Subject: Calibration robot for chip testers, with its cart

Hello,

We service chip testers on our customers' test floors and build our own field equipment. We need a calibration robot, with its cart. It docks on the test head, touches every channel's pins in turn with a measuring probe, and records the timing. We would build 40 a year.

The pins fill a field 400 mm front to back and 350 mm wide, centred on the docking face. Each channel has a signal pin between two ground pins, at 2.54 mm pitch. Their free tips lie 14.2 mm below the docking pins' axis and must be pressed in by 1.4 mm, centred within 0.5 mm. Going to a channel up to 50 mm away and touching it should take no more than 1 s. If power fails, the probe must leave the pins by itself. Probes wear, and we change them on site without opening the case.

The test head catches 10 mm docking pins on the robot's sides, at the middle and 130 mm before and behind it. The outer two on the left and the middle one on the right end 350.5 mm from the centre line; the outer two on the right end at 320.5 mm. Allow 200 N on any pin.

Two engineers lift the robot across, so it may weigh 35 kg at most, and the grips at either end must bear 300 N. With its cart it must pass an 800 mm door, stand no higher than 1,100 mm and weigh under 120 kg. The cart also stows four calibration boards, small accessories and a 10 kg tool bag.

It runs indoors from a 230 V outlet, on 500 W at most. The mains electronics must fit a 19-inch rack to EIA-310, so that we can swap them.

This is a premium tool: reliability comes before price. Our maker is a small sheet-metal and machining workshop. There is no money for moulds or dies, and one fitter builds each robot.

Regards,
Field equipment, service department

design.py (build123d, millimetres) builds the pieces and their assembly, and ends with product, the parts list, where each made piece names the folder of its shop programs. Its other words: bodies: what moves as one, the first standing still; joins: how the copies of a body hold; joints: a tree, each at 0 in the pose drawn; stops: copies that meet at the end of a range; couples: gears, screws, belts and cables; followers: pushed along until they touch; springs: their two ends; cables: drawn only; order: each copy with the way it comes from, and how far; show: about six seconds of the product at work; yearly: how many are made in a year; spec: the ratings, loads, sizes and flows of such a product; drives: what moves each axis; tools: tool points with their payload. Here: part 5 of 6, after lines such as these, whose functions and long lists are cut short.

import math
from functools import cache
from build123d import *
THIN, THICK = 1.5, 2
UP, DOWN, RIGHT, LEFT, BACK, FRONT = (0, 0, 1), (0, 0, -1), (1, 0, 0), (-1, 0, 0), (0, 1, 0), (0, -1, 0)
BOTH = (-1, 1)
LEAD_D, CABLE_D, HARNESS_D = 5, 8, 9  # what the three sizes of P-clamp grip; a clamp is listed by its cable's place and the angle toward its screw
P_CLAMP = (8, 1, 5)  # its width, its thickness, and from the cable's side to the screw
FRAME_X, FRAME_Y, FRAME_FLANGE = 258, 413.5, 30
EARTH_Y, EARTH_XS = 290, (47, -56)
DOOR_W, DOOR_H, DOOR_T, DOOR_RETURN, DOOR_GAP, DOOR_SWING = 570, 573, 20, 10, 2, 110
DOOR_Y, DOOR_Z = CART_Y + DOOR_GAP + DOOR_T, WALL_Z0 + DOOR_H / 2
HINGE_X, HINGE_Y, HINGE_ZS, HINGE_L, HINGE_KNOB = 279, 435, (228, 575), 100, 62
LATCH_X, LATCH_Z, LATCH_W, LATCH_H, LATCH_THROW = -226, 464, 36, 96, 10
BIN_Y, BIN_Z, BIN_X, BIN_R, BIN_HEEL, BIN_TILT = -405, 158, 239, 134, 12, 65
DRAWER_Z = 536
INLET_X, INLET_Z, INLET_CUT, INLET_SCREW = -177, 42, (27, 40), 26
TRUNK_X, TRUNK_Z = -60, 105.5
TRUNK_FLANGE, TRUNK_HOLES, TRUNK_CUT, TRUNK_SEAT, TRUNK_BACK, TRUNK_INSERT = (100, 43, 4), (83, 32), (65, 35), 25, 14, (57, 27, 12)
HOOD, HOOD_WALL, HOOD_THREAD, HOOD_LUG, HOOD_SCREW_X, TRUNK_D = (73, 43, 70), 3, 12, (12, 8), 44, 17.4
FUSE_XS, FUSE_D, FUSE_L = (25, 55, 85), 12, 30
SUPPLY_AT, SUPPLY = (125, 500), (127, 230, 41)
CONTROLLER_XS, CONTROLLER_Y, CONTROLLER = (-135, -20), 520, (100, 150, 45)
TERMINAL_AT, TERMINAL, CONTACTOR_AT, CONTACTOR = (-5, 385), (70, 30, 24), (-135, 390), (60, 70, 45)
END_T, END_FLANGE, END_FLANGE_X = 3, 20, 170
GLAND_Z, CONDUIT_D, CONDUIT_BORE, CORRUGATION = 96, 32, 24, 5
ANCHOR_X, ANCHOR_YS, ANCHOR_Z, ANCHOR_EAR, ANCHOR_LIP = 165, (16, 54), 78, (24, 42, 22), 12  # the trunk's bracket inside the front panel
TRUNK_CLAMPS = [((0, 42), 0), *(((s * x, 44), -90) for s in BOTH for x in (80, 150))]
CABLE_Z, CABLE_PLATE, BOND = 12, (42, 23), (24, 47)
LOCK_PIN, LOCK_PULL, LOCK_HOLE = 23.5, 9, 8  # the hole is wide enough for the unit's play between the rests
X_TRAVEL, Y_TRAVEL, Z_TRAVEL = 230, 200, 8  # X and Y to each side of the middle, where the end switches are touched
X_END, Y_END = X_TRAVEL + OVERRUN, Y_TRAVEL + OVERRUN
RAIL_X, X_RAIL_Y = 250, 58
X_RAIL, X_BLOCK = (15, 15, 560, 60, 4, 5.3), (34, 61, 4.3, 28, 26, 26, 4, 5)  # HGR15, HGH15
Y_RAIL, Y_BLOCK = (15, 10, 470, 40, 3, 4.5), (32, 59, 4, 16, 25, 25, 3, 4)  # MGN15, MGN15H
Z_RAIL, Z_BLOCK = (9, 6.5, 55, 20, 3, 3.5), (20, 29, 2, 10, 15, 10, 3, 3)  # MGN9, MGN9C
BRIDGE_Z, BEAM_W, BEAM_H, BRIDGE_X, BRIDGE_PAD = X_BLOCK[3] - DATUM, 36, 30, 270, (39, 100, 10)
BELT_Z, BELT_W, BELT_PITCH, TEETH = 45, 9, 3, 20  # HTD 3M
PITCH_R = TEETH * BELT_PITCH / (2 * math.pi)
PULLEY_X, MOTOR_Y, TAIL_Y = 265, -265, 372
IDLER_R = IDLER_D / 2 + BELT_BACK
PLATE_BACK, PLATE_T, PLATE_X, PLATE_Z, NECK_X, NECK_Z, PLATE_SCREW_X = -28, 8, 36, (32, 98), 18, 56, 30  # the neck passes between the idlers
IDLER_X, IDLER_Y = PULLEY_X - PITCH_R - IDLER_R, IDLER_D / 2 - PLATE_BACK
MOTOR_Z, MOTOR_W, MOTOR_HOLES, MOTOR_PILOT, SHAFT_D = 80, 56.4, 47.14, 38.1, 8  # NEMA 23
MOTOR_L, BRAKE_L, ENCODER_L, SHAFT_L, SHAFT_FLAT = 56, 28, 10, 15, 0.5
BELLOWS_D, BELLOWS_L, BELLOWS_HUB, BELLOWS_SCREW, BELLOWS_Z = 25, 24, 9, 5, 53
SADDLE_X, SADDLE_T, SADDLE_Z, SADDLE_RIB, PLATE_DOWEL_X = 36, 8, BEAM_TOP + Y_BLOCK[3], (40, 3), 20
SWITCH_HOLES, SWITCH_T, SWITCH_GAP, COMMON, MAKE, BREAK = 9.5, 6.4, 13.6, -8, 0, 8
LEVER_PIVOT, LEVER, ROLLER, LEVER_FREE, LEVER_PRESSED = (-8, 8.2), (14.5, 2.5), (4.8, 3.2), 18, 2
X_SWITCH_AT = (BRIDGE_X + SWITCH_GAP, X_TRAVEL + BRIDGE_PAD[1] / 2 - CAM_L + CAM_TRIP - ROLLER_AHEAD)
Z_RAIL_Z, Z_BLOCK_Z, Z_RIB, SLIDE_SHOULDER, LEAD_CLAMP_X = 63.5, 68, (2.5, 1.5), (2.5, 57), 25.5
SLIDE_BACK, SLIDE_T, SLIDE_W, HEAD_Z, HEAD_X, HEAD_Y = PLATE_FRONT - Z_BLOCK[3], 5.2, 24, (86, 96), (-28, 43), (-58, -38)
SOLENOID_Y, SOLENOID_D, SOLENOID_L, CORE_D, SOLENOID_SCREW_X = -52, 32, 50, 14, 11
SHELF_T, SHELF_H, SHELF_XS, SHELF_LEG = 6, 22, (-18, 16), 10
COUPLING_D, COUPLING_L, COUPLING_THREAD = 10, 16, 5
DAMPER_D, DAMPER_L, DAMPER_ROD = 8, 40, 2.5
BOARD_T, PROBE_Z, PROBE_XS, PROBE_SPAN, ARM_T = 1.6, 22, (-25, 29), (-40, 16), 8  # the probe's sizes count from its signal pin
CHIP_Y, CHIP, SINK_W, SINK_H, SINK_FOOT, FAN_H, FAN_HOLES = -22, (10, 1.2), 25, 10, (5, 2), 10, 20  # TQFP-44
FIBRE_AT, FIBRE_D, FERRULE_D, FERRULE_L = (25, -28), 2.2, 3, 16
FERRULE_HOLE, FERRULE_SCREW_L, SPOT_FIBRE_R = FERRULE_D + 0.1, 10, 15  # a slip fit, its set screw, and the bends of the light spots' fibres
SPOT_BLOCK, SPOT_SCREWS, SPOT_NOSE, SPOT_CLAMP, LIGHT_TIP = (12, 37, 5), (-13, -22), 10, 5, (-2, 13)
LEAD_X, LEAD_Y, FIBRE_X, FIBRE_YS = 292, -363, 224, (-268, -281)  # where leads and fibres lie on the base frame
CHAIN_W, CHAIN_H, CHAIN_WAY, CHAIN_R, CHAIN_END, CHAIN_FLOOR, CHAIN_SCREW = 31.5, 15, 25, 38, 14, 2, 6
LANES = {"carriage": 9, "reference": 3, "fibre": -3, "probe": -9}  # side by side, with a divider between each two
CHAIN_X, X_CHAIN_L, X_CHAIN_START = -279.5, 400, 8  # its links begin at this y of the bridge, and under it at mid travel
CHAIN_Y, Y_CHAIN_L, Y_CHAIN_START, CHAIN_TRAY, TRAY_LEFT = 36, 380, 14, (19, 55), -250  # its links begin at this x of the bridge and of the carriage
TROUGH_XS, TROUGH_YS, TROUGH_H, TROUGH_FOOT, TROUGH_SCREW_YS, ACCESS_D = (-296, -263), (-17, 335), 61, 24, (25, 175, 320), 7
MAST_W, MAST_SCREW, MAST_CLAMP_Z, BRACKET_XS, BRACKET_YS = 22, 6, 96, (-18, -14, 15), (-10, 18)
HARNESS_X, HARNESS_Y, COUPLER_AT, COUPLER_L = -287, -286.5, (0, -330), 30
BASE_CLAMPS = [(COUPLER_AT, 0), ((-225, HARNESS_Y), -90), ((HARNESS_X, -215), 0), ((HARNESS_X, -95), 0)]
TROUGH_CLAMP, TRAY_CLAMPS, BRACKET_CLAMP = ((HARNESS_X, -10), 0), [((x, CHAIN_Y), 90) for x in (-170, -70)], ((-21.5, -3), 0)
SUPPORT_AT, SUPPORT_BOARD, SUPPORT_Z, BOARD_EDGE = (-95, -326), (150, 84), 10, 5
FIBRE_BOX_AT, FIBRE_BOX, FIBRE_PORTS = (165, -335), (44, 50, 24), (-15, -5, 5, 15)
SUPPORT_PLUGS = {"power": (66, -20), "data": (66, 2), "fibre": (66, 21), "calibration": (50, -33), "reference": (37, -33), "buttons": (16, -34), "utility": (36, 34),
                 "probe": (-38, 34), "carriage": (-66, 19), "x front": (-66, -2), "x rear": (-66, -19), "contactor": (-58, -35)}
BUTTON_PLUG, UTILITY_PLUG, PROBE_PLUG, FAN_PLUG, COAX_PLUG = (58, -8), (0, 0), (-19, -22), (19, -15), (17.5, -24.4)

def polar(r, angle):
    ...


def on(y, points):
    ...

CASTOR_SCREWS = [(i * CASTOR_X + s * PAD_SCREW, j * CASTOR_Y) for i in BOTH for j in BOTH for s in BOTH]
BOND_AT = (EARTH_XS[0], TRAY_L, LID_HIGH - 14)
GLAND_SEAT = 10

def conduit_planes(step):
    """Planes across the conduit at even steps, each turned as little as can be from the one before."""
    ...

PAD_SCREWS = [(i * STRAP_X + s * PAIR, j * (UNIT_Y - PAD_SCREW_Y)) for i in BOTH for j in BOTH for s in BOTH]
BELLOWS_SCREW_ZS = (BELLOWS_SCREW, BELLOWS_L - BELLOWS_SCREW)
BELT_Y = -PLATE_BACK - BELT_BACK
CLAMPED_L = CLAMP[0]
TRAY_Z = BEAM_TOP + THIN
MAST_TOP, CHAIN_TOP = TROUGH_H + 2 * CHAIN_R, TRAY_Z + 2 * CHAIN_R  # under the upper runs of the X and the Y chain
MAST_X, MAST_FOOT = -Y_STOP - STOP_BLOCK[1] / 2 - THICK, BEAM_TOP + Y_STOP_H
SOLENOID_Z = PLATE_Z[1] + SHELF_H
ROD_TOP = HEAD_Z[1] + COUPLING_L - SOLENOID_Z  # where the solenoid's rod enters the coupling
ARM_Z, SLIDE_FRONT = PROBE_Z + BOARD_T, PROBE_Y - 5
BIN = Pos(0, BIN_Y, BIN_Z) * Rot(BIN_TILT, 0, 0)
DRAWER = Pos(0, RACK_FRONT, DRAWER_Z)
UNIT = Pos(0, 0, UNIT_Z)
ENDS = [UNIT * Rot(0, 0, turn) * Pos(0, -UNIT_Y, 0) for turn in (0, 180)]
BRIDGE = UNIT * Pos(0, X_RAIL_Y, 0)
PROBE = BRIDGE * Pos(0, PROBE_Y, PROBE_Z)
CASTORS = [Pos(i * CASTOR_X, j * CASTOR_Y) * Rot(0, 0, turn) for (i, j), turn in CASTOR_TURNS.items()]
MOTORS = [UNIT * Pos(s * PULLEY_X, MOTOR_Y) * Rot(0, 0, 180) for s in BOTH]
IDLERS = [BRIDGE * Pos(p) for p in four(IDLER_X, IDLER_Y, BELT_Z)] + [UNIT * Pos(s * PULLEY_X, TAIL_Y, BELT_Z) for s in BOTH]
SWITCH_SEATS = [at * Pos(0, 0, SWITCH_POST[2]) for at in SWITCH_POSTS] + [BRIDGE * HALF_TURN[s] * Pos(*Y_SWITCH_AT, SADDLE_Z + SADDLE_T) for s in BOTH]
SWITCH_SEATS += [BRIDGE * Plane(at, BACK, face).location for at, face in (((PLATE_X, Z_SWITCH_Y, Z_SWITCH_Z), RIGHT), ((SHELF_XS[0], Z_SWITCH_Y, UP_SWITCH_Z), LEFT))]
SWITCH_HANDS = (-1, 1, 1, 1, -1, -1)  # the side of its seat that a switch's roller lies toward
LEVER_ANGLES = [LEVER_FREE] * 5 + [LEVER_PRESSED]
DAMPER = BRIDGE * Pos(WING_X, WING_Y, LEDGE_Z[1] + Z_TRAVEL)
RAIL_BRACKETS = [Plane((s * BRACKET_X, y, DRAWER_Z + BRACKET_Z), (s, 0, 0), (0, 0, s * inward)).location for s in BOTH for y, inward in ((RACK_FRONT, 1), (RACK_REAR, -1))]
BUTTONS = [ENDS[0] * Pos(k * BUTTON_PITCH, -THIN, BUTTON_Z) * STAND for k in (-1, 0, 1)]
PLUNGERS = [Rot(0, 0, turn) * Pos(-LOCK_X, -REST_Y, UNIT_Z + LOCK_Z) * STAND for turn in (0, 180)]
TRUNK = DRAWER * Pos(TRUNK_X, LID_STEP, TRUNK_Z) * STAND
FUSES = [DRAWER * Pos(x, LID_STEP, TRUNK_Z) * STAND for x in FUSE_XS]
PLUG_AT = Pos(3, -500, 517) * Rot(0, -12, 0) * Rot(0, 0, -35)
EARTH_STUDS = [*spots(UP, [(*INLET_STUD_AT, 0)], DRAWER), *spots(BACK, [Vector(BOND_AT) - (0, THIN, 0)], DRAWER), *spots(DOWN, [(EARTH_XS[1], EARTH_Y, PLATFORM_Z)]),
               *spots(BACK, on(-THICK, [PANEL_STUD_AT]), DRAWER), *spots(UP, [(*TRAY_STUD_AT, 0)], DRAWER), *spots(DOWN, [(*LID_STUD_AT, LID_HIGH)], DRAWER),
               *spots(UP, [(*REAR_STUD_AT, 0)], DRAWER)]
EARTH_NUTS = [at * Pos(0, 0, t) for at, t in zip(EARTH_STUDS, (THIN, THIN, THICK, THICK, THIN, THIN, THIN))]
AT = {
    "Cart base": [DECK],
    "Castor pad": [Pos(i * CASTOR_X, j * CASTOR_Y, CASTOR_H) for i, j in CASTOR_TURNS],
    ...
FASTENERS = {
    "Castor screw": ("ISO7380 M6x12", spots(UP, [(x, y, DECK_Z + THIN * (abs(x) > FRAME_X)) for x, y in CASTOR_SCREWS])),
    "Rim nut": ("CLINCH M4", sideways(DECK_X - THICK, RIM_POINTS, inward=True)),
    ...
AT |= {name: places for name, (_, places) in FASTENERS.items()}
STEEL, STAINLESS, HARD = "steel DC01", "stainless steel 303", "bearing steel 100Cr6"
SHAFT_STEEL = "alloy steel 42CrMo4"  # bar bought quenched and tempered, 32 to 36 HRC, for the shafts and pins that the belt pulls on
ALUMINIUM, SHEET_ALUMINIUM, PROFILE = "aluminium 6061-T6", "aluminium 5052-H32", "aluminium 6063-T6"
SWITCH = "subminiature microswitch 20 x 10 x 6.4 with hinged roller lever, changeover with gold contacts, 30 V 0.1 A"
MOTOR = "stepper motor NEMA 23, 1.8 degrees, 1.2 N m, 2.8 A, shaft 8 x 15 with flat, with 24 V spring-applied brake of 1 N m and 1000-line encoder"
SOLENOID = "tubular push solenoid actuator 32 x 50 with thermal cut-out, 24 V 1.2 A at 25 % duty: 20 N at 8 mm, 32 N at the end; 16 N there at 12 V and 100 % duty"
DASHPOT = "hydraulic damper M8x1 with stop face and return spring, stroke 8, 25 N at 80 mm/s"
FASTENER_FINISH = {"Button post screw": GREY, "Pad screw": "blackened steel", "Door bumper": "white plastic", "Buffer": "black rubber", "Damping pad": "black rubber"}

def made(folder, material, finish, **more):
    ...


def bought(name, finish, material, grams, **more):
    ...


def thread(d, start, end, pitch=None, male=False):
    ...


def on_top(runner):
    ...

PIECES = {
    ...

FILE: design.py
    "Trunk bracket": made("trunk_bracket", SHEET_ALUMINIUM, "aluminium"),
    "Trunk clamp": bought("P-clamp for 8 mm cable, M3", "white plastic", "PA6", 0.5),
    "Support board post": bought("hexagon spacer M3 x 10, male and female", "brass", "brass C360", 2, threads=[thread(3, (0, 0, SUPPORT_Z), (0, 0, SUPPORT_Z - 7)), thread(3, (0, 0, 0), (0, 0, -6), male=True)]),
    "Support board": made("support_board", "FR4", "green plastic"),
    "Utility board": made("utility_board", "FR4", "green plastic"),
    "Utility spacer": made("utility_spacer", ALUMINIUM, "aluminium"),
    "Fibre module": bought("fibre optic sensor amplifier 24 V, red light, three emitters and one receiver", "black plastic", "PC", 60),
    "Light spot holder": made("light_spot_holder", ALUMINIUM, "black anodised aluminium"),
    "Light tip": bought("side-view tip 3 x 15 of a 2.2 mm multi-core plastic fibre, R10 at the least", "stainless steel", STAINLESS, 0.6),
    "Cable clip": bought("self-adhesive cable clip 12 x 8", "white plastic", "PA6", 0.3),
    "Carriage clip": bought("self-adhesive cable clip 8 x 8", "white plastic", "PA6", 0.2),
    "Harness clamp": bought("P-clamp for 9 mm cable, M3", "white plastic", "PA6", 0.5),
    "Lead clamp": bought("P-clamp for 5 mm cable, M3", "white plastic", "PA6", 0.3),
    "X rail": bought("linear guide rail HGR15 x 560", "steel", HARD, 810),
    "X guide block": bought("linear ball guide block HGH15CA with wipers", "steel", HARD, 180, threads=on_top(X_BLOCK)),
    "Bridge": made("bridge", ALUMINIUM, "aluminium"),
    "Y rail": bought("linear guide rail MGN15 x 470", "steel", HARD, 500),
    "Y guide block": bought("linear ball guide block MGN15H with wipers", "steel", HARD, 92, threads=on_top(Y_BLOCK)),
    "X stop block": made("x_stop_block", ALUMINIUM, "aluminium"),
    "Y stop block": made("y_stop_block", ALUMINIUM, "aluminium"),
    "Switch post": made("switch_post", ALUMINIUM, "aluminium"),
    "Switch case": bought(SWITCH, "black plastic", "PBT-GF30", 2),
    "Switch lever": bought(SWITCH, "stainless steel", "stainless spring steel 301", 0.2),
    "Motor mount": made("motor_mount", ALUMINIUM, "aluminium"),
    "Tension block": made("tension_block", ALUMINIUM, "aluminium"),
    "Motor stator": bought(MOTOR, "#1c1d20 paint", "electrical steel M400-50A", 520),
    "Motor rotor": bought(MOTOR, "steel", "steel C45", 225),
    "Motor brake": bought(MOTOR, "zinc steel", "steel C45", 320),
    "Motor encoder": bought(MOTOR, "black plastic", "PC", 35),
    "Bellows coupling": bought("bellows coupling 25 x 24, bores 8 and 8 with set screws, 2 N m, 0.15 mm of offset", "stainless steel", ALUMINIUM, 24,
                               threads=[thread(4, (0, -BELLOWS_D / 2, z), (0, -SHAFT_D / 2, z)) for z in BELLOWS_SCREW_ZS]),
    "Drive shaft": made("drive_shaft", SHAFT_STEEL, "blackened steel"),
    "Drive pulley": made("drive_pulley", ALUMINIUM, "aluminium"),
    "Pulley flange": made("pulley_flange", ALUMINIUM, "aluminium"),
    "Shaft bearing inner ring": {"bought": "BEARING 608"},
    "Shaft bearing outer ring": {"bought": "BEARING 608"},
    "Tail bearing inner ring": {"bought": "BEARING 688"},
    "Tail bearing outer ring": {"bought": "BEARING 688"},
    "Plain idler": made("plain_idler", ALUMINIUM, "aluminium"),
    "Toothed idler": made("toothed_idler", ALUMINIUM, "aluminium"),
    "Idler pin": made("idler_pin", SHAFT_STEEL, "blackened steel"),
    "Idler post": made("idler_post", ALUMINIUM, "aluminium"),
    "Bearing inner ring": {"bought": "BEARING 695"},
    "Bearing outer ring": {"bought": "BEARING 695"},
    "Bearing spacer": made("bearing_spacer", STAINLESS, "stainless steel"),
    "Belt": bought("toothed belt HTD 3M, 9 wide, polyurethane with high-flex steel cord, for 290 N: the two clamped ends of 3.6 m", "black rubber", "TPU", 0.8),
    "Belt clamp": made("belt_clamp", ALUMINIUM, "aluminium"),
    "Chain tray": made("chain_tray", SHEET_ALUMINIUM, "aluminium"),
    "Chain trough": made("chain_trough", SHEET_ALUMINIUM, "aluminium"),
    "Chain mast": made("chain_mast", SHEET_ALUMINIUM, "aluminium"),
    "Chain end": bought("end bracket with strain relief comb, for an energy chain 31.5 x 15, R38, with three dividers", "black plastic", "PA6-GF30", 3),
    "Saddle": made("saddle", ALUMINIUM, "aluminium"),
    "Chain bracket": made("chain_bracket", SHEET_ALUMINIUM, "aluminium"),
    "Carriage plate": made("carriage_plate", ALUMINIUM, "aluminium"),
    "Z rail": bought("linear guide rail MGN9 x 55", "steel", HARD, 21),
    "Z guide block": bought("linear ball guide block MGN9C", "steel", HARD, 16, threads=on_top(Z_BLOCK)),
    "Z slide": made("z_slide", ALUMINIUM, "aluminium"),
    "Solenoid shelf": made("solenoid_shelf", ALUMINIUM, "aluminium"),

    "Solenoid case": bought(SOLENOID, "zinc steel", "mild steel S235", 230, threads=[thread(12, (0, 0, 0), (0, 0, -SHELF_T), 1, male=True)]),
    "Solenoid plunger": bought(SOLENOID, "steel", "mild steel S235", 46, threads=[thread(3, (0, 0, ROD_TOP), (0, 0, ROD_TOP - COUPLING_THREAD), male=True)]),
    "Floating joint": bought("floating joint M3, 0.8 mm of offset and 5 degrees", "stainless steel", STAINLESS, 8,
                             threads=[thread(3, (0, 0, 0), (0, 0, -6), male=True), thread(3, (0, 0, COUPLING_L), (0, 0, COUPLING_L - COUPLING_THREAD - 1))]),
    "Damper body": bought(DASHPOT, "blackened steel", "steel C45", 12, threads=[thread(DAMPER_D, (0, 0, DAMPER_L), (0, 0, 0), 1, male=True)]),
    "Damper rod": bought(DASHPOT, "steel", "steel C45", 0.6),
    "Damper nut": bought("lock nut M8x1", "zinc steel", "mild steel S235", 1.7, threads=[thread(DAMPER_D, (0, 0, 0), (0, 0, 3), 1)]),
    "Return spring": made("return_spring", "spring steel", "steel"),
    "Pin housing": made("pin_housing", "acetal (POM)", "black plastic"),
    "Probe board": made("probe_board", "FR4", "green plastic"),
    "Contact pin": bought("gold-plated rigid contact pin 1.3 x 33 with flat head 2", "gold", "phosphor bronze", 0.4),
    "Pin receptacle": bought("gold-plated receptacle 1.7 x 35 with spring clip mouth and solder tail, for a 1.3 contact pin", "gold", "phosphor bronze", 0.4),
    "Probe chip": bought("pin driver and sampling comparator chip, TQFP-44 10 x 10, 1.5 W", "black plastic", "bakelite", 0.3),
    "Thermal pad": bought("self-adhesive thermal gap pad 10 x 10 x 1", "grey plastic", "silicone", 0.2),
    "Heat sink": made("heat_sink", ALUMINIUM, "black anodised aluminium"),
    "Probe fan": bought("fan 25 x 25 x 10, 12 V 0.6 W, with tacho", "black plastic", "PBT-GF30", 7),
    "Fibre ferrule": bought("plain ferrule 3 x 16 with a collar, of a 2.2 mm multi-core plastic fibre for moving use, R10 at the least", "stainless steel", STAINLESS, 1),
    **{name: {"bought": standard, "finish": FASTENER_FINISH.get(name, "zinc steel")} for name, (standard, _) in FASTENERS.items()},
}


def every(*names):
    return [f"{name}-{k + 1}" for name in names for k in range(len(AT[name]))]


def some(name, *numbers):
    return [f"{name}-{k}" for k in numbers]


def where(copy):
    name, number = copy.rsplit("-", 1)
    return AT[name][int(number) - 1]


def point(frame, *p):
    return [round(v, 2) for v in (frame * Pos(*p)).position]


def way(frame, direction=UP):
    return [round(v, 4) for v in (frame * Pos(direction)).position - frame.position]


# ---------------------------------------------------------------- bodies and joints
IDLER_COPIES = every("Plain idler", "Toothed idler")
LENSES = every("Red lens", "Orange lens", "Green lens")
SWITCH_NAMES = ["x front switch", "x rear switch", "y left switch", "y right switch", "z down switch", "z up switch"]
SWITCH_HOSTS = ["frame"] * 2 + ["carriage"] * 4
RACK_NUT_HOSTS = (1, 3, 1, 3, 2, 4, 2, 4, 1, 3)
SWITCH_DOGS = ["Bridge-1", "Bridge-1", "Y stop block-1", "Y stop block-2", "Z slide-1", "Z slide-1"]
SWITCH_RANGES = [[angle - LEVER_FREE, angle] for angle in LEVER_ANGLES]

BODIES = {
    "frame": every("Cart base"),
    "bridge": every("X guide block", "Bridge", "Bridge screw", "Y rail", "Y rail screw", "Y stop block", "Y stop screw", "Chain tray", "Chain tray screw", "Chain mast", "Mast screw") + some("Buffer", 5, 6)
    + some("Idler pin", 1, 2, 3, 4) + some("Idler clip", 1, 2, 3, 4) + some("Bearing spacer", 1, 2, 3, 4) + some("Bearing inner ring", *range(1, 9))
    + some("Chain end", 2, 3) + some("Chain end screw", 3, 4, 5, 6) + some("Chain end nut", 3, 4, 5, 6) + some("Harness clamp", 6, 7, 8) + some("Harness clamp screw", 6, 7, 8) + some("Harness clamp nut", 2, 3, 4),
    "carriage": every("Y guide block", "Saddle", "Saddle screw", "Chain bracket", "Chain bracket screw", "Carriage plate", "Plate screw", "Plate dowel", "Belt clamp", "Belt", "Clamp screw", "Z rail", "Z rail screw",
                      "Solenoid shelf", "Shelf screw", "Solenoid case", "Spring guide", "Damping pad", "Return spring", "Carriage clip") + some("Switch case", 3, 4, 5, 6) + some("Switch screw", *range(5, 13))
    + some("Chain end screw", 7, 8) + some("Chain end nut", 7, 8) + ["Chain end-4", "Harness clamp-9", "Harness clamp screw-9", "Harness clamp nut-5"],
    "probe": every("Z guide block", "Z slide", "Slide screw", "Solenoid plunger", "Floating joint", "Damper body", "Damper nut", "Probe dowel", "Probe screw", "Pin housing", "Probe board",
                   "Contact pin", "Pin receptacle", "Probe chip", "Thermal pad", "Heat sink", "Probe fan", "Fan screw", "Fibre ferrule", "Ferrule set screw", "Lead clamp", "Lead clamp screw"),
    "damper": every("Damper rod"),
    **{f"rotor {k}": [f"{name}-{k}" for name in ("Motor rotor", "Bellows coupling", "Drive shaft", "Drive pulley", "Pulley flange", "Pulley set screw", "Shaft bearing inner ring", "Tail bearing inner ring")]
       + some("Coupling set screw", 2 * k - 1, 2 * k) for k in (1, 2)},
    **{f"idler {k}": [copy, *some("Bearing outer ring", 2 * k - 1, 2 * k), *some("Pulley flange", k - 2) * (k > 4)] for k, copy in enumerate(IDLER_COPIES, 1)},
    **{name: [f"Switch lever-{k}"] for k, name in enumerate(SWITCH_NAMES, 1)},
    **{f"button {k}": [copy] for k, copy in enumerate(LENSES, 1)},
    **{f"lock {k}": [f"Plunger knob-{k}"] for k in (1, 2)},
    **{f"castor {k}": [f"Castor fork-{k}", f"Castor pedal-{k}", *some("Castor cap", 2 * k - 1, 2 * k)] for k in range(1, 5)},
    **{f"wheel {k}": [f"Castor wheel-{k}", f"Castor tyre-{k}"] for k in range(1, 5)},
    "door": every("Door", "Hinge leaf", "Door screw", "Door bumper", "Latch case", "Latch screw"),
    "latch": every("Latch bolt"),
    "bin": every("Accessory bin", "Foam insert", "Docking rod", "Guide fitting", "Gauge block", "Spare probe box", "Chip bag", "Fuse bag"),
}


def joint(name, kind, host, frame, direction=UP, span=None, moves=None, **more):
    return {"name": name, "type": kind, "on": host, "moves": moves or name, "at": point(frame, 0, 0, 0), "axis": way(frame, direction), **({"range": span} if span else {}), **more}


JOINTS = [
    joint("x", "slide", "frame", BRIDGE * Pos(0, 0, BRIDGE_Z), BACK, [-X_END, X_END], "bridge"),
    joint("y", "slide", "bridge", BRIDGE * Pos(0, 0, SADDLE_Z), RIGHT, [-Y_END, Y_END], "carriage"),
    joint("z", "slide", "carriage", BRIDGE * Pos(0, SLIDE_BACK, Z_BLOCK_Z), DOWN, [0, Z_TRAVEL], "probe"),
    joint("damper", "slide", "probe", DAMPER, UP, [0, Z_TRAVEL]),
    *[joint(f"rotor {k}", "hinge", "frame", at * Pos(0, 0, BELT_Z)) for k, at in enumerate(MOTORS, 1)],
    *[joint(f"idler {k}", "hinge", "bridge" if k < 5 else "frame", at) for k, at in enumerate(IDLERS, 1)],
    *[joint(name, "hinge", host, at, DOWN, span) for name, host, at, span in zip(SWITCH_NAMES, SWITCH_HOSTS, AT["Switch lever"], SWITCH_RANGES)],
    *[joint(f"button {k}", "slide", "frame", at, DOWN, [0, 2], holds_by="hand") for k, at in enumerate(BUTTONS, 1)],  # they come back by their own springs
    *[joint(f"lock {k}", "slide", "frame", at, UP, [0, LOCK_PULL], holds_by=[f"Plunger knob-{k}", f"Plunger body-{k}"]) for k, at in enumerate(PLUNGERS, 1)],  # pulled and given a quarter turn, a knob stays out
    *[joint(f"castor {k}", "hinge", "frame", at * Pos(0, 0, 115)) for k, at in enumerate(CASTORS, 1)],
    *[joint(f"wheel {k}", "hinge", f"castor {k}", at) for k, at in enumerate(AT["Castor wheel"], 1)],
    joint("door", "hinge", "frame", Pos(HINGE_X, HINGE_Y, DOOR_Z), DOWN, [0, DOOR_SWING], holds_by="hand"),
    joint("latch", "slide", "door", AT["Latch bolt"][0] * Pos(0, -11, 0), LEFT, [0, LATCH_THROW], holds_by=every("Latch bolt", "Latch case")),
    joint("bin", "hinge", "frame", BIN, LEFT, [0, BIN_TILT], holds_by="hand"),  # it goes over centre, and its weight keeps it on either stop
]


def joined(how, first, second):
    """Pairs the copies of two lists; each of the second takes an equal share of the first."""
    return [[copy, second[k * len(second) // len(first)], how] for k, copy in enumerate(first)]


JOINS = [
    # spot welds
    *joined("weld", every("Left side frame", "Right side frame"), every("Shelf")),
    *joined("weld", every("Left side frame", "Right side frame"), every("Bulkhead")),
    *joined("weld", every("Rack upright"), every("Left side frame", "Right side frame")),
    # self-clinching nuts and studs
    *joined("press", every("Rim nut"), every("Cart base")),
    *joined("press", every("Frame nut"), every("Left side frame", "Right side frame")),
    *joined("press", every("Rack nut"), some("Rack upright", *RACK_NUT_HOSTS)),
    *joined("press", every("Right column nut"), every("Right wall")),
    *joined("press", every("Left column nut"), every("Left wall")),
    *joined("press", every("Earth stud"), every("Drawer tray", "Drawer lid", "Platform", "Drawer panel", "Drawer tray", "Drawer lid", "Drawer tray")),
    *joined("press", every("Flange stud"), every("Drawer panel")),
    *joined("press", every("Bracket nut"), every("Rail bracket")),
    *joined("press", every("Chain end nut"), every("Chain trough", "Chain mast", "Chain tray", "Chain bracket")),
    *joined("press", every("Harness clamp nut"), every("Chain trough", "Chain mast", "Chain tray", "Chain tray", "Chain bracket")),
    *joined("press", every("Trunk clamp nut"), every("Trunk bracket")),
    *joined("press", every("Lid nut")[:-1] + every("Foot nut", "Runner nut", "Pull-out nut", "Mains clamp nut"), every("Drawer tray")),
    *joined("press", every("Lid nut")[-1:], every("Drawer deck")),
    *joined("press", every("Panel nut"), every("Front panel", "Rear panel")),
    *joined("press", every("Strip stud"), every("Window strip")),
    # squeezed by the foam
    *joined("press", every("Docking rod", "Guide fitting", "Gauge block", "Spare probe box", "Fuse bag"), every("Foam insert")),
    *joined("rests", every("Chip bag"), every("Foam insert")),
    # adhesive tape, or self-adhesive
    *joined("glue", every("Cable clip"), every("Base frame")),
    *joined("glue", every("Carriage clip"), every("Carriage plate")),
    *joined("glue", every("Foam insert"), every("Accessory bin")),
    *joined("glue", every("Window pane"), every("Top cover")),
    *joined("glue", every("Door bumper"), every("Door")),
    *joined("glue", every("Buffer"), every("X stop block", "Y stop block")),
    *joined("glue", every("Damping pad"), every("Solenoid shelf")),
    *joined("glue", every("Thermal pad"), every("Probe chip")),
    *joined("press", every("Conduit gland"), every("Conduit")),  # a fitting's claws catch in the corrugations
    # press fits
    *joined("press", every("Utility dowel", "Docking pin", "Docking stub"), every("Base frame")),
    *joined("press", every("Idler pin"), every("Bridge") * 4 + every("Idler post")),
    *joined("press", every("Bearing outer ring"), IDLER_COPIES),
    *joined("press", every("Shaft bearing inner ring"), every("Drive shaft")),
    *joined("press", every("Tail bearing inner ring"), every("Drive shaft")),
    *joined("press", every("Plate dowel"), every("Saddle")),
    *joined("press", every("Inlet boot"), every("Mains inlet")),
    *joined("press", every("Pulley flange"), every("Drive pulley", "Toothed idler")),
    *joined("press", every("Spring guide"), every("Carriage plate")),
    *joined("press", every("Probe dowel"), every("Z slide")),
    # held by spring jaws, or by a P-clamp
    *joined("clamp", every("Calibration coupler"), some("Harness clamp", 1)),
    *joined("clamp", every("Contact pin"), every("Pin receptacle")),
    # soldered
    *joined("solder", every("Pin receptacle", "Probe chip"), every("Probe board")),
    *joined("solder", every("Button body"), every("Button board")),
]


# ---------------------------------------------------------------- order of assembly
def put(copies, direction=None, travel=60, **more):
    return [{"put": copies, **({"from": list(direction), "travel": travel} if direction else {}), **more}]


def each(copies, travel=40, local=UP):
    """Copies that come in along an axis of their own: one step for each direction."""
    ways = {}
    for copy in copies:
        ways.setdefault(tuple(way(where(copy), local)), []).append(copy)
    return [step for direction, alike in ways.items() for step in put(alike, direction, travel)]


def fasten(*names):
    return [step for name in names for step in each(every(name))]


def group(name, direction, travel, *steps, **more):
    """Builds the steps aside, then puts them on as one."""
    return [{"group": name, "steps": [step for part in steps for step in part]}, *put(["@" + name], direction, travel, **more)]


def handle(k, tube, direction):
    """Two brackets pushed onto a tube."""
    return group(f"handle {k}", direction, 60, put(every(tube)), each(some("Handle bracket", k, k + 1), 20, RIGHT))


def idler(k):
    rings = [put([f"Bearing outer ring-{n}", f"Bearing inner ring-{n}"], direction, 10) for n, direction in ((2 * k - 1, DOWN), (2 * k, UP))]
    flange = put(some("Pulley flange", k - 2), UP, 10) * (k > 4)
    return group(f"idler {k} set", UP, 25, put([IDLER_COPIES[k - 1]]), flange, rings[0], put([f"Bearing spacer-{k}"], UP, 15), rings[1]) + put([f"Idler clip-{k}"], LEFT, 8)


def switch(k):
    return put([f"Switch case-{k}", f"Switch lever-{k}"], way(SWITCH_SEATS[k - 1]), 20) + each(some("Switch screw", 2 * k - 1, 2 * k), 15)


def drive(k):
    """The bearings are pressed onto the shaft by their inner rings, and slide into the mount with it. The motor comes last, into the loose coupling."""
    pair = (2 * k - 1, 2 * k)
    rings = [put([f"{name} bearing outer ring-{k}", f"{name} bearing inner ring-{k}"], direction, 45) for name, direction in (("Tail", DOWN), ("Shaft", UP))]
    return group(f"drive {k}", UP, 60, put([f"Motor mount-{k}"]), group(f"shaft {k}", UP, 80, put([f"Drive shaft-{k}"]), *rings),
                 put(some("Retainer washer", *pair), UP, 10), each(some("Retainer screw", *pair), 15),
                 group(f"pulley {k}", UP, 50, put([f"Drive pulley-{k}"]), put([f"Pulley flange-{k}"], UP, 10)), each([f"Pulley set screw-{k}"], 10), put([f"Bellows coupling-{k}"], UP, 30),
                 put([f"Motor {part}-{k}" for part in ("stator", "rotor", "brake", "encoder")], UP, 20), each(some("Motor screw", *range(4 * k - 3, 4 * k + 1))), each(some("Coupling set screw", *pair), 10))


def harness_clamp(*numbers):
    return each(some("Harness clamp", *numbers), 10) + each(some("Harness clamp screw", *numbers), 10)


def earth(*numbers):
    return each(some("Earth stud", *numbers), 15, DOWN) + each(some("Earth nut", *numbers), 15)


def chain_carrier(name, k, *numbers):
    """A sheet with its clinch nuts, chain end k and these clamps, put together on the bench."""
    nuts = some("Chain end nut", 2 * k - 1, 2 * k) + some("Harness clamp nut", *(n - len(BASE_CLAMPS) for n in numbers))
    return put(every(name)) + each(nuts, 5) + put(some("Chain end", k), UP, 20) + each(some("Chain end screw", 2 * k - 1, 2 * k), 20) + harness_clamp(*numbers)


def cart_side(k, frame, inward):
    """The clinch nuts are pressed in before the uprights are welded on."""
    steps = put(every(frame)) + each(some("Frame nut", 2 * k - 1, 2 * k), 10)
    for n in (2 * k - 1, 2 * k):
        nuts = [nut for nut, host in zip(every("Rack nut"), RACK_NUT_HOSTS) if host == n]
        steps += group(f"upright {n}", inward, 60, put([f"Rack upright-{n}"]), each(nuts, 10))
    return steps


def end_wall(k, panel):
    return [*put(every(panel)), *each(some("Panel nut", 2 * k - 1, 2 * k), 10), *put([f"Left strap-{k}", f"Right strap-{k}"], way(ENDS[k - 1], FRONT)),
            *each(some("Panel screw", *range(4 * k - 3, 4 * k + 1)), 15)]


CART_STEPS = [
    put(every("Cart base")), fasten("Rim nut"),
    group("carcass", UP, 60, cart_side(1, "Left side frame", RIGHT), put(every("Shelf"), RIGHT), put(every("Bulkhead"), RIGHT),
          group("right side", RIGHT, 60, cart_side(2, "Right side frame", LEFT)),
          each(every("Board guide"), 30, LEFT), fasten("Guide screw")),
    put(every("Castor pad"), DOWN, 30),
    *[put([copy], path=[[0, 0, 45], [math.copysign(80, x), 0, 0] if abs(x) > FRAME_X else [0, math.copysign(150, y), 0]]) for copy, (x, y) in zip(every("Castor screw"), CASTOR_SCREWS)],
    group("bin set", FRONT, 200, put(every("Accessory bin")), each(every("Bin stud"), 10, DOWN), each(every("Foam insert"), 160),
          *[put([copy], way(BIN), 30) for copy in every("Docking rod", "Guide fitting", "Gauge block", "Spare probe box", "Chip bag", "Fuse bag")]),
    fasten("Stud screw"),
    *[put([f"Castor {part}-{k}" for part in ("stem", "fork", "pedal", "wheel", "tyre")] + some("Castor cap", 2 * k - 1, 2 * k), DOWN, 20) for k in range(1, 5)],
    *[group(f"rail bracket {k}", None, 0, put([f"Rail bracket-{k}"]), each(some("Bracket nut", 2 * k - 1, 2 * k), 10), path=[way(at, FRONT), way(at, (-15, 0, 0)), way(at, (0, -60, 0))]) for k, at in enumerate(RAIL_BRACKETS, 1)],
    fasten("Rack screw"), each(every("Drawer rail"), 40, LEFT), fasten("Bracket screw"),
    group("platform set", UP, 80, put(every("Platform")), earth(3), each(every("Platform spacer")), fasten("Inner spacer screw"),
          put(every("Corner rest", "Locking rest"), UP), fasten("Rest screw")),
    fasten("Outer spacer screw"),
    group("left wall set", LEFT, 80, put(every("Left wall")), fasten("Left column nut")),
    group("right wall set", RIGHT, 80, put(every("Right wall")), fasten("Right column nut")),
    fasten("Wall screw"),
    put(every("Keeper"), BACK), fasten("Keeper screw"),
    *[put([f"Hinge frame-{k}", f"Hinge leaf-{k}"], BACK) for k in (1, 2)], fasten("Hinge screw"),
    group("door set", BACK, 60, put(every("Door")), put(every("Latch case", "Latch bolt"), FRONT, 30), fasten("Latch screw"), put(every("Door bumper"), FRONT, 10)),
    fasten("Door screw"),
]
DRAWER_STEPS = [
    put(every("Drawer tray")), each(every("Lid nut")[:-1], 10), fasten("Foot nut", "Runner nut", "Pull-out nut", "Mains clamp nut"), earth(1, 5, 7), each(every("Drawer runner")), fasten("Runner screw"),
    put(every("Power supply", "Motor controller", "DC terminal", "Contactor"), UP, 140), fasten("Tray screw"),
    group("panel set", FRONT, 60, put(every("Drawer panel")), each(every("Flange stud"), 15, DOWN), earth(4), put(every("Mains inlet"), FRONT), fasten("Inlet screw", "Inlet nut"), put(every("Inlet boot"), BACK, 40)),
    fasten("Flange nut", "Mains clamp", "Mains clamp screw"),
    handle(5, "Drawer handle tube", FRONT), each(some("Handle bolt", 5, 6)), fasten("Handle nut"),
    group("deck set", UP, 60, put(every("Drawer deck")), each(every("Lid nut")[-1:], 10), each(every("Trunk socket"), 20), fasten("Socket screw", "Socket nut", "Fuse holder", "Fuse holder nut")),
    # The drawer is wired with its lid off.
    group("lid set", UP, 140, put(every("Drawer lid")), earth(2, 6)),
    put(every("Cable guard"), UP), fasten("Lid screw"), each(every("Drawer foot")), fasten("Foot screw"),
]
BRIDGE_STEPS = [
    put(every("Bridge")), put(some("Idler pin", 1, 2, 3, 4), UP, 15), *map(idler, range(1, 5)),
    put(every("Y rail"), UP), fasten("Y rail screw"), group("tray set", UP, 60, chain_carrier("Chain tray", 3, 7, 8)), fasten("Chain tray screw"),
    put(every("Y guide block"), RIGHT, 320),
    put(every("Y stop block"), UP), fasten("Y stop screw"), each(some("Buffer", 5, 6), 10, DOWN),
    group("saddle set", UP, 60, put(every("Saddle")), put(every("Plate dowel"), FRONT, 15), switch(3), switch(4)), fasten("Saddle screw"),
    group("bracket set", UP, 60, chain_carrier("Chain bracket", 4, 9)), fasten("Chain bracket screw"),
    group("plate set", FRONT, 40, put(every("Carriage plate")), fasten("Spring guide"), put(every("Z rail"), FRONT), fasten("Z rail screw"), switch(5), each(every("Carriage clip"), 10)),
    fasten("Plate screw"),
]
PROBE_STEPS = [
    put(every("Z guide block"), UP, 45), put(every("Return spring"), UP, 40),
    group("slide set", None, 0, put(every("Z slide")), put(every("Probe dowel"), DOWN, 15), fasten("Floating joint"), put(every("Damper body", "Damper rod"), UP, 40), fasten("Damper nut"),
          path=[[0, 0, 8], [0, -60, 0]]), fasten("Slide screw"),
    group("shelf set", UP, 40, put(every("Solenoid shelf")), put(every("Damping pad"), DOWN, 10), switch(6)), fasten("Shelf screw"),
    put(every("Solenoid case", "Solenoid plunger"), UP, 30),
    group("probe set", DOWN, 80, put(every("Pin housing")),
          group("probe board set", UP, 40, put(every("Probe board")), put(every("Probe chip"), UP, 10), put(every("Pin receptacle"), DOWN, 10)), put(every("Contact pin"), DOWN, 40),
          put(every("Thermal pad"), UP, 10), put(every("Heat sink"), UP), put(every("Probe fan"), UP), fasten("Fan screw")),
    fasten("Probe screw"), put(every("Fibre ferrule"), UP, 20), fasten("Ferrule set screw", "Lead clamp", "Lead clamp screw"),
]
UNIT_STEPS = [
    put(every("Base frame")), each(every("Docking pin", "Docking stub")), put(every("Utility dowel"), DOWN, 15), put(every("Utility spacer"), DOWN), put(every("Utility board"), DOWN), fasten("Utility screw"),
    *[group(f"light spot {k}", UP, 20, put([f"Light spot holder-{k}"]), each([f"Light tip-{k}"], 20), each([f"Tip set screw-{k}"], 10)) for k in (1, 2, 3)],
    fasten("Holder screw"), put(every("Cable clip"), UP, 10), harness_clamp(2, 3, 4),
    group("coupler set", UP, 20, put(every("Calibration coupler")), put(some("Harness clamp", 1), in_place="opened")), each(some("Harness clamp screw", 1), 10),
    put(every("X rail"), UP), fasten("X rail screw"), put(every("X guide block"), BACK, 360),
    group("bridge set", UP, 60, *BRIDGE_STEPS), fasten("Bridge screw"),
    put(every("X stop block"), UP), fasten("X stop screw"), each(some("Buffer", 1, 2, 3, 4), 10, DOWN), put(every("Switch post"), UP), fasten("Switch post screw"), switch(1), switch(2),
    put(every("Idler post"), UP), put(some("Idler pin", 5, 6), UP, 15), fasten("Idler post screw"), idler(5), idler(6),
    drive(1), drive(2), fasten("Mount screw"),
    put(every("Belt"), in_place="threaded"), put(every("Belt clamp"), path=[[0, 2.6, 0], [0, 0, -60]]), fasten("Clamp screw"),
    # The belt is drawn to 135 N, at which its long runs sound 64 Hz, before the mounts are locked. At the motors' peak its runs then bear 15 to 255 N.
    put(every("Tension block"), UP), fasten("Tension block screw", "Tension screw"),
    group("trough set", LEFT, 60, chain_carrier("Chain trough", 1, 5)), fasten("Trough screw"), group("mast set", UP, 60, chain_carrier("Chain mast", 2, 6)), fasten("Mast screw"),
    *PROBE_STEPS,
    fasten("Support board post"), put(every("Support board"), UP), fasten("Support board screw"), put(every("Fibre module"), UP), fasten("Module screw"),
    group("front end", FRONT, 60, end_wall(1, "Front panel"), put(every("Button plate", "Cable plate"), FRONT),
          *[put([f"Button body-{k}", lens], FRONT) for k, lens in enumerate(LENSES, 1)], fasten("Button nut", "Cable gland", "Cable gland nut", "Bond screw", "Bond nut"),
          each(some("Conduit gland", 1)), fasten("Conduit nut"),
          *[group(f"half handle {k}", FRONT, 60, put([f"Front handle tube-{k}"]), each([f"Handle bracket-{k}"], 20, RIGHT), each([f"Handle post-{k}"], 20, LEFT)) for k in (1, 2)],
          each(some("Handle bolt", 1, 2)), group("anchor set", BACK, 60, put(every("Trunk bracket")), each(every("Trunk clamp nut"), 5)),
          fasten("Post screw", "Button board post", "Button post screw"), put(every("Button board"), BACK), fasten("Button board screw")),
    group("rear end", BACK, 60, end_wall(2, "Rear panel"), handle(3, "Rear handle tube", BACK), each(some("Handle bolt", 3, 4))),
    fasten("Strap screw", "Flange screw"),
    each(every("Side cover"), 60, RIGHT), fasten("Cover screw"),
    each(some("Left pad", 2, 4) + some("Right pad", 2, 4)), each(every("Pad screw")[len(PAD_SCREWS):]),
]
CLOSING_STEPS = [
    # The trunk is made up on the bench. It plugs into the closed drawer, and its other end is clamped and plugged inside the unit before the top goes on.
    group("trunk", None, 0, put(every("Trunk plug")), each(some("Conduit gland", 2), 20), put(every("Conduit"), FRONT, 400), path=[[0, -25, 0], [0, 0, 4], [0, -400, 0]]),
    put(some("Hood screw", 1), path=[[0, -120, 0], [-90, 0, 0], [0, -220, 0]]), each(some("Hood screw", 2), 340), fasten("Trunk clamp", "Trunk clamp screw"),
    group("top set", UP, 40, put(every("Top cover")),
          *[group(f"strip {k}", UP, 20, put([f"Window strip-{k}"]), put(some("Strip stud", *range(4 * k - 3, 4 * k + 1)), UP, 15)) for k in (1, 2)],
          fasten("Strip nut"), put(every("Window pane"), UP)),
    each(some("Left pad", 1, 3) + some("Right pad", 1, 3)), each(every("Pad screw")[:len(PAD_SCREWS)]),
    put(every("Calibration plug"), DOWN),
]
ORDER = [
    *(step for part in CART_STEPS for step in part),
    *group("power drawer", FRONT, 700, *DRAWER_STEPS), *fasten("Pull-out screw", "Ear washer", "Ear screw"),
    *group("XYZ unit", UP, 80, *UNIT_STEPS),
    *(step for k in (1, 2) for step in put([f"Plunger body-{k}", f"Plunger knob-{k}"], way(PLUNGERS[k - 1]), 40)),
    *(step for part in CLOSING_STEPS for step in part),
]


# ---------------------------------------------------------------- cables
def via(frame, *points, body="frame", radius=None):
    return [(body, (frame * Pos(p)).position, radius) for p in points]


def cable(d, finish, *stretches, radius=None):
    """A cable over corners (body, place, radius), each rounded as far as its straights allow."""
    corners, through = [corner for stretch in stretches for corner in stretch], []
    legs = [b[1] - a[1] for a, b in zip(corners, corners[1:])]
    need = [0, *((corner[2] or radius or 4 * d) * math.tan(math.radians(a.get_angle(b)) / 2) for corner, a, b in zip(corners[1:], legs, legs[1:])), 0]
    share = [leg.length / max(leg.length, need[k] + need[k + 1]) for k, leg in enumerate(legs)]
    for k, (body, at, _) in enumerate(corners):
        i, j = max(k - 1, 0), min(k, len(legs) - 1)
        for sign, ahead in ((-1, legs[i].normalized()), (1, legs[j].normalized())):
            place = at + ahead * sign * need[k] * min(share[i], share[j])
            if not through or (place - Vector(through[-1][1])).length > 0.5:
                through.append([body, [round(v, 2) for v in place], [round(v, 3) for v in ahead]])
    return {"d": d, "finish": finish, "through": through}


def terminal(at, size, ledge, ways, k, rise=14):
    """A screw terminal in the drawer, and the corner above it."""
    x, y, z = at[0] + (k - (ways - 1) / 2) * (size[0] - 12) / ways, at[1] + (ledge - size[1]) / 2, THIN + size[2] / 2 + 2
    return via(DRAWER, (x, y, z), (x, y, z + rise))


def supply(k):
    return terminal(SUPPLY_AT, SUPPLY, 16, 7, k, 22)


def controller(n, k):
    return terminal((CONTROLLER_XS[n], CONTROLLER_Y), CONTROLLER, 16, 8, k, 30 + 4 * n)


def fuse(n, tab):
    """Its inlet is tab -1."""
    return via(FUSES[n], (3 * tab, 0, -FUSE_L - 7), (3 * tab, 0, -FUSE_L - 24 - 3 * tab))


def pole(x, y=-9, reach=18):
    """A contact at the back of the trunk's socket."""
    return via(TRUNK, (x, y, -TRUNK_BACK), (x, y, -TRUNK_BACK - reach))


def dc(k):
    return terminal(TERMINAL_AT, TERMINAL, 12, 6, k, 22 + 5 * k)


def contactor(k):
    """Its contact, then its coil."""
    return terminal(CONTACTOR_AT, CONTACTOR, 14, 4, k, 36 + 7 * k)


def link(d, finish, first, second, *between, radius=None):
    return cable(d, finish, first, *between, second[::-1], radius=radius)


def inlet(x, z):
    return via(AT["Mains inlet"][0], (x, 38, z), (x, 44, z))


def earth_stud(k, side):
    """A ring terminal under the stud's nut, where the paint is masked off."""
    return via(EARTH_NUTS[k], (4.2 * side, 0, 1.4), (22 * side, 0, 5))


def socket(name, rise=22, pin=0):
    return via(AT["Support board"][0] * Pos(*SUPPORT_PLUGS[name]), (0, pin, BOARD_T), (0, pin, rise))


def trunk(angle):
    """One of three cables, from the plug's insert through its clamp and the conduit into the unit."""
    planes = conduit_planes(30)
    inside = [planes[-1].offset(GLAND_SEAT + HOOD[2] - HOOD_LUG[1]), *planes[::-1]]
    return via(Pos(), *(plane.from_local_coords(polar((TRUNK_D - CABLE_D) / 2, angle)) for plane in inside), radius=SLACK)


def motor_cables(n):
    """One hybrid cable from a controller to the socket, and one from the plug; at the motor that parts into phases, brake and encoder."""
    s, angle = BOTH[n], 90 - 60 * BOTH[n]
    (x, z), (_, y), _ = polar((TRUNK_D - CABLE_D) / 2, angle), *TRUNK_CLAMPS[-1]
    fork = via(ENDS[0], (s * 215, y, ANCHOR_CABLE_Z + 30))
    sockets = ((4, MOTOR_W / 2 + 8, MOTOR_L - 11), (2.5, 30, MOTOR_L + BRAKE_L / 2), (3.5, 27, MOTOR_L + BRAKE_L + ENCODER_L / 2))
    return [link(CABLE_D, SHEATH, controller(n, 3)[:1] + via(DRAWER, (CONTROLLER_XS[n] - 5.5, CONTROLLER_Y - 67, TRUNK_Z + 7)), pole(s * 16, 7, 40)),
            cable(CABLE_D, SHEATH, trunk(angle), via(ENDS[0], (x, y, GLAND_Z + z), (s * 62, y, ANCHOR_CABLE_Z), (s * 175, y, ANCHOR_CABLE_Z)), fork, radius=30),
            *(cable(d, SHEATH, fork, via(MOTORS[n], (0, 70, MOTOR_Z + high), (0, out, MOTOR_Z + high)), radius=20) for d, out, high in sockets)]


def chain_reach(length, fixed, moving):
    """How far the middle of a chain's bend stands out with its ends at these places: 361 in X and 284 in Y at the most, which leaves 20 and 7 to the covers."""
    return (length - math.pi * CHAIN_R + fixed + moving) / 2 + CHAIN_R


def chain_ways(lane):
    """The two cable chains."""
    x, y, start = CHAIN_X + lane, CHAIN_Y - lane, X_RAIL_Y + X_CHAIN_START
    low, high, tray, top = (z + CHAIN_H / 2 for z in (TROUGH_H, MAST_TOP, TRAY_Z, CHAIN_TOP))
    rear, right = chain_reach(X_CHAIN_L, start, start + X_END), chain_reach(Y_CHAIN_L, Y_CHAIN_START, Y_CHAIN_START + Y_END)
    along_x = via(UNIT, (x, start, low), (x, rear, low), (x, rear, high), radius=CHAIN_R) + on_bridge((x, X_CHAIN_START, high))
    along_y = on_bridge((Y_CHAIN_START, y, tray), (right, y, tray), (right, y, top), radius=CHAIN_R) + on_carriage((Y_CHAIN_START, y, top))
    return along_x, along_y


def harness(line):
    """From the first clamp on the base frame to the last on the carriage: as a bundle in the clamps, and in its own lane through both chains."""
    lane, (a, b), mid = LANES[line], BUNDLE[line], HARNESS_D / 2 + P_CLAMP[1]
    along_x, along_y = chain_ways(lane)
    x, y, z, mast, ((last, _), _) = HARNESS_X + a, CHAIN_Y - a, mid + b, MAST_X - mid + a, BRACKET_CLAMP
    return [
        *via(UNIT, (-208, HARNESS_Y + a, z), (x, HARNESS_Y + a, z), radius=22 - a),
        *via(UNIT, (x, -77 - b / 2, z), (x, -28 - b / 2, TROUGH_H + z), (x, 6, TROUGH_H + z), (CHAIN_X + lane, 42, TROUGH_H + CHAIN_H / 2), radius=28), *along_x[1:-1],
        *on_bridge((CHAIN_X + lane, -36, MAST_TOP + CHAIN_H / 2), (mast, -36, MAST_CLAMP_Z + b), radius=25), *on_bridge((mast, y, MAST_CLAMP_Z + b), radius=28 - a),
        *on_bridge((-222 + b / 2, y, MAST_CLAMP_Z + b), (-188 + b / 2, y, TRAY_Z + z), (-55, y, TRAY_Z + z), (-15, CHAIN_Y - lane, TRAY_Z + CHAIN_H / 2), radius=28), *along_y[1:-1],
        *on_carriage((last + a, CHAIN_Y - lane, CHAIN_TOP + CHAIN_H / 2), (last + a, 4, CHAIN_TOP + z), (last + a, -13, CHAIN_TOP + z), radius=20 - a),
    ]


def service_loop(clamp, offset, top, plug, *corners):
    """From the carriage down through a clamp on the slide to a plug; the loop above the clamp takes the stroke, and the plug bears nothing."""
    x, y = clamp * LEAD_CLAMP_X + offset, SLIDE_FRONT - LEAD_D / 2 - P_CLAMP[1]
    return via(BRIDGE, *corners, (x, y, top), (x, y, HEAD_Z[0] - 8), body="probe", radius=28) + on_probe((*plug[:2], 28), plug, radius=28)


def on_bridge(*points, radius=None):
    return via(BRIDGE, *points, body="bridge", radius=radius)


def on_carriage(*points, radius=None):
    return via(BRIDGE, *points, body="carriage", radius=radius)


def on_probe(*points, radius=None):
    return via(PROBE, *points, body="probe", radius=radius)


def switch_tab(k, tab, rise):
    """A lead soldered to a tab's edge, which leaves away from the switch's seat."""
    return via(SWITCH_SEATS[k], *((SWITCH_HANDS[k] * tab, -5.2, SWITCH_T / 2 + z) for z in (1.5, rise)), body=SWITCH_HOSTS[k])


def x_switch_lead(k, n, tab):
    """Down its post, through the clips along the right and the front edge, and under the support board to its socket."""
    u, z, name = 1.3 * (n - 0.5), 2 - 1.3 * k, ("x front", "x rear")[k]
    y, pin = X_RAIL_Y + BOTH[k] * (X_SWITCH_AT[1] + tab), 2.5 * (n - 0.5)
    run = [(LEAD_X + u, y - 12, z), (LEAD_X + u, -180, z)] * k + [(LEAD_X + 4 + u, min(y - 12, -195), z), (LEAD_X + 4 + u, LEAD_Y - u, z), (10, LEAD_Y - u, z), (-10, LEAD_Y + 9 - u, z)]
    edge, end = SUPPORT_AT[0] - SUPPORT_BOARD[0] / 2 - 6 - u, SUPPORT_AT[1] + SUPPORT_PLUGS[name][1] + pin
    return cable(1.2, (RED, BLUE)[n], via(SWITCH_SEATS[k], *((SWITCH_HANDS[k] * tab, v, SWITCH_T / 2) for v in (-6.5, -11))),
                 via(UNIT, (X_SWITCH_AT[0] + 11, y, z + 1.3 * (1 - k)), *run, (edge, LEAD_Y + 9 - u, z), (edge, end, z), (edge, end, SUPPORT_Z + 18)), socket(name, 18, pin)[::-1], radius=4)


def carriage_leads(n):
    """The Y switches are wired through their break contacts, and the two Z switches through their make contacts. The leads lie in clips on the carriage plate."""
    u, colour, end, z_end = 1.3 * (n - 0.5), (RED, BLUE)[n], (COMMON, BREAK)[n], (COMMON, MAKE)[n]
    low, high, edge = PLATE_BACK + 0.7, PLATE_BACK + 2, PLATE_BACK - PLATE_T / 2
    return [cable(1.2, colour, *stretches, CARRIAGE_FORK, radius=4) for stretches in (
        (switch_tab(2, end, 11), on_carriage((-35 - 2 * n, 5, 94), (-35 - 2 * n, low, 93 + u), (-16 + u, low, 93 + u))),
        (switch_tab(3, end, 8), on_carriage((14 + 6 * n, high + 3 * n, 93 + u), (9, high, 93 + u), (-9 - u, high, 93 + u))),
        (switch_tab(4, z_end, 8 + 2 * n), on_carriage((PLATE_X + 11 + 2 * n, edge + u + 2, 59), (PLATE_X + 1.3, edge + u, 67), (PLATE_X + 1.3, edge + u, 83), (PLATE_X + 2.5 + u, low, 93 + u), (-9 - u, low, 93 + u))),
        (switch_tab(5, z_end, 6 + 2 * n), on_carriage((SHELF_XS[0] - 9 - 2 * n, -24, SOLENOID_Z - 2))))]

def fibre_port(k):
    return via(AT["Fibre module"][0], (FIBRE_PORTS[k], FIBRE_BOX[1] / 2 + 4, 4), (FIBRE_PORTS[k], FIBRE_BOX[1] / 2 + 16 + 4 * k, 4))


def light_spot(k):
    return via(AT["Light spot holder"][k], (0, LIGHT_TIP[1], SPOT_BLOCK[2] / 2), (0, 30, SPOT_BLOCK[2] / 2))


def belt_cord(z):
    """The belt's H: from the carriage round a bridge idler, a motor's pulley, a tail idler and the next bridge idler, and back on the other side."""
    z += BELT_Z

    def wrap(body, frame, centre, r, *angles):
        """Places and headings round a wheel of the right side."""
        return [(body, frame, (centre[0] + polar(r, a)[0], centre[1] + polar(r, a)[1], z), polar(math.copysign(1, angles[-1] - angles[0]), a + 90)) for a in angles]

    half = [("carriage", BRIDGE, (CLAMPED_L / 2, -BELT_Y, z), RIGHT[:2]), *wrap("bridge", BRIDGE, (IDLER_X, -IDLER_Y), IDLER_R, 90, 0), *wrap("frame", UNIT, (PULLEY_X, MOTOR_Y), PITCH_R, 180, 270, 360),
            *wrap("frame", UNIT, (PULLEY_X, TAIL_Y), PITCH_R, 0, 90, 180), *wrap("bridge", BRIDGE, (IDLER_X, IDLER_Y), IDLER_R, 0, -90)]
    left, right = ([[body, point(frame, s * x, y, z), [round(-u, 3), round(-s * v, 3), 0]] for body, frame, (x, y, _), (u, v) in half[::-s]] for s in BOTH)
    return {"d": 2.2, "finish": "black rubber", "through": left + right}


SHEATH, RED, BLUE, BROWN, EARTH, RIBBON, FIBRE = "black rubber", "red plastic", "blue plastic", "brown plastic", "#b4c23a plastic", "grey plastic", "black plastic"
SLACK = 500  # the radius of a cable that hangs free
BUNDLE = {"carriage": (2.5, 0), "reference": (0.7, 3.1), "fibre": (0.7, -3.1), "probe": (-2, 0)}  # where each line lies in a clamp
MAINS_Z, ANCHOR_CABLE_Z = THIN + P_CLAMP[1] + CABLE_D / 2, ANCHOR_Z + THICK + P_CLAMP[1] + CABLE_D / 2
INLET_FORK, SUPPLY_FORK = via(AT["Mains inlet"][0], (0, 58, -8.5)), via(DRAWER, (165, 368, 34))
CARRIAGE_FORK = on_carriage((-8, -24, CHAIN_TOP + 2))
UNIT_FORK = via(ENDS[0], (0, 76, ANCHOR_CABLE_Z - 8))
HANGING = [(-1, -465, 673), (-11, -480, 612), (-22, -490, 571), (-15, -490, 530), (10, -490, 521), (50, -490, 541), (77, -490, 588), (59, -480, 620),
           (23, -475, 626), (-9, -472, 612), (-26, -472, 575), (-17, -476, 533), (20, -472, 551), (80, -468, 572), (80, -512, 554)]
EARTH_LOOP = [(47, 642), (58, 547), (39, 472), (-6, 447), (-57, 477), (-72, 548), (-56, 642)]

CABLES = [
    # Mains, in a sheathed cable from inside the inlet's boot to the supply's far end. It is clamped five times, and its stripped cores are too short to reach a 24 V terminal.
    cable(CABLE_D, SHEATH, INLET_FORK, via(DRAWER, (INLET_X, 92, INLET_Z - 8.5), (INLET_X, 130, MAINS_Z), (INLET_X, 195, MAINS_Z), (165, 195, MAINS_Z), (165, 338, MAINS_Z)), SUPPLY_FORK),
    *(cable(2.8, colour, inlet(x, -10), INLET_FORK) for x, colour in ((-7, BROWN), (7, BLUE))),
    *(cable(2.8, colour, supply(k), SUPPLY_FORK, radius=9) for k, colour in ((6, BROWN), (5, BLUE))),
    # earth: the inlet's wire has a stud of its own in the tray, and the others leave from two more
    link(2.8, EARTH, inlet(0, -6), earth_stud(0, 1), via(AT["Mains inlet"][0], (0, 56, -2), (0, 80, -2), (49, 90, -20))),
    link(2.8, EARTH, earth_stud(4, 1), earth_stud(3, 1)),
    link(2.8, EARTH, earth_stud(6, 1), supply(4), via(DRAWER, (138, 365, 46))),
    link(2.8, EARTH, earth_stud(6, -1), earth_stud(5, 1), via(DRAWER, (48, 380, 8), (48, 430, 8), (48, 430, 80))),
    link(2.8, EARTH, earth_stud(6, -1), pole(26), via(DRAWER, (-20, 335, 8), (-34, 335, 50))),
    cable(2.4, EARTH, via(EARTH_STUDS[1], (0, 0, 12)), via(Pos(), (EARTH_XS[0], EARTH_Y, DRAWER_Z + BOND_AT[2]), *on(EARTH_Y, EARTH_LOOP[1:])), via(EARTH_STUDS[2], (0, 0, 12)), radius=SLACK),
    # 24 V
    link(3.6, BLUE, supply(0), dc(3)), link(3.6, RED, supply(1), dc(5), via(DRAWER, (75, 380, 62))),
    link(3.6, RED, dc(4), contactor(0), via(DRAWER, (-20, 350, 60), (-125, 345, 60))), *(link(3.6, RED, contactor(1), fuse(n, -1), via(DRAWER, (-60, 375, 76 + 4 * n), (10 + 30 * n, 385, 96))) for n in (0, 1)),
    link(3.6, RED, dc(4), fuse(2, -1), via(DRAWER, (70, 385, 85))),
    *(link(2.4, RED, fuse(n, 1), controller(n, 0), via(DRAWER, (FUSE_XS[n] + 3, 402 + 12 * n, TRUNK_Z - 4 * n))) for n in (0, 1)),
    *(link(2.4, BLUE, dc(n), controller(n, 1)) for n in (0, 1)),
    link(3, RIBBON, controller(0, 7), controller(1, 6), via(DRAWER, (-70, 435, 60), (-15, 435, 60))),
    # the trunk, on both sides of its connector; a cable of many cores is drawn whole, and parts at a fork
    *motor_cables(0), *motor_cables(1),
    link(2.4, RED, fuse(2, 1), pole(16, reach=60), via(DRAWER, (75, 385, 117), (-20, 395, 117))), link(2.4, BLUE, dc(2), pole(6, reach=30)), link(3, RIBBON, controller(1, 5), pole(-4, reach=50)),
    link(1.4, RED, contactor(2), pole(-24)), link(1.4, BLUE, contactor(3), pole(-14, reach=26)),
    cable(CABLE_D, SHEATH, trunk(-90), via(ENDS[0], (0, 17, GLAND_Z - (TRUNK_D - CABLE_D) / 2), (0, 32, ANCHOR_CABLE_Z), (0, 62, ANCHOR_CABLE_Z)), UNIT_FORK),
    cable(4, SHEATH, socket("power", 42), via(UNIT, (-8, -316, 58)), UNIT_FORK), cable(3, RIBBON, socket("data", 46), UNIT_FORK), cable(3, SHEATH, socket("contactor", 50), via(UNIT, (-100, -325, 66)), UNIT_FORK),
    cable(2.8, EARTH, via(ENDS[0], (BOND[0], END_T + 4, BOND[1]), (BOND[0], 70, BOND[1] + 8)), UNIT_FORK),
    # boards
    link(1, RIBBON, socket("buttons", 34), via(AT["Button board"][0] * Pos(*BUTTON_PLUG), (0, 0, BOARD_T), (0, 0, 34)), via(UNIT, (-62, -326, 50))),
    link(1, RIBBON, socket("utility", 38), via(AT["Utility board"][0] * Pos(*UTILITY_PLUG), (0, 0, BOARD_T), (0, 0, 70))),
    link(3, RIBBON, socket("fibre", 42), via(AT["Fibre module"][0], (0, -15, FIBRE_BOX[2] + 6), (0, -15, 50))),
    # the calibration cable ends behind its gland in a clamped coupler, and a thin pigtail goes on to the board's SMB jack
    cable(6.5, SHEATH, via(AT["Calibration coupler"][0], (0, 0, COUPLER_L / 2), (0, 0, COUPLER_L / 2 + 8), radius=40), via(UNIT, (0, -374, CABLE_Z), radius=40), via(UNIT, (0, -440, CABLE_Z), (0, -442, -37), radius=26),
          via(Pos(), *HANGING[:-2]), via(Pos(), *HANGING[-2:], radius=22), via(PLUG_AT, (0, 0, 18), (0, 0, 0), radius=22), radius=SLACK),
    link(2.5, SHEATH, via(AT["Calibration coupler"][0], (0, 0, -COUPLER_L / 2), (0, 0, -COUPLER_L / 2 - 17), (0, 32, -COUPLER_L / 2 - 17), radius=15), socket("calibration", 28)),
    # switches, two leads each; the X switches are wired through their break contacts
    *(x_switch_lead(k, n, tab) for k in (0, 1) for n, tab in enumerate((COMMON, BREAK))),
    *carriage_leads(0), *carriage_leads(1),
    *(cable(CHAIN_H, "black plastic", chain) for s in BOTH for chain in chain_ways(s * (CHAIN_W - CHAIN_H) / 2)),
    cable(LEAD_D, RIBBON, socket("probe", 30), via(UNIT, (-172, -291, 34)), harness("probe"), service_loop(-1, 0, CHAIN_TOP + 5.5, (*PROBE_PLUG, BOARD_T))),
    # the reference edge, in 50 ohm coax for moving use, with an SMB and an MMCX plug
    cable(2.5, SHEATH, socket("reference", 44), via(UNIT, (-165, -291, 54)), harness("reference"), service_loop(1, -1.1, 106, (*COAX_PLUG, BOARD_T), (-21, -80, 156), (24, -80, 156)), radius=20),
    cable(4, SHEATH, socket("carriage", 18), via(UNIT, (-182, -284, 18)), harness("carriage"), CARRIAGE_FORK),
    *(cable(1.4, colour, on_carriage((x, SOLENOID_Y + SOLENOID_D / 2 - 0.2, 155), (x, -26, 155)), CARRIAGE_FORK) for x, colour in ((-2, RED), (2, BLUE))),
    *(cable(1, colour, on_probe((FAN_PLUG[0], FAN_PLUG[1] + y, BOARD_T), (FAN_PLUG[0], FAN_PLUG[1] + y, 19), (SINK_W / 2, FAN_PLUG[1] + y, 19))) for y, colour in ((-1.2, BLUE), (0, RED), (1.2, RIBBON))),
    # light guides
    link(FIBRE_D, FIBRE, fibre_port(1), light_spot(0), via(UNIT, (130, FIBRE_YS[0], 1.5), (-100, FIBRE_YS[0], 1.5)), radius=SPOT_FIBRE_R),
    link(FIBRE_D, FIBRE, fibre_port(2), light_spot(1), radius=SPOT_FIBRE_R),
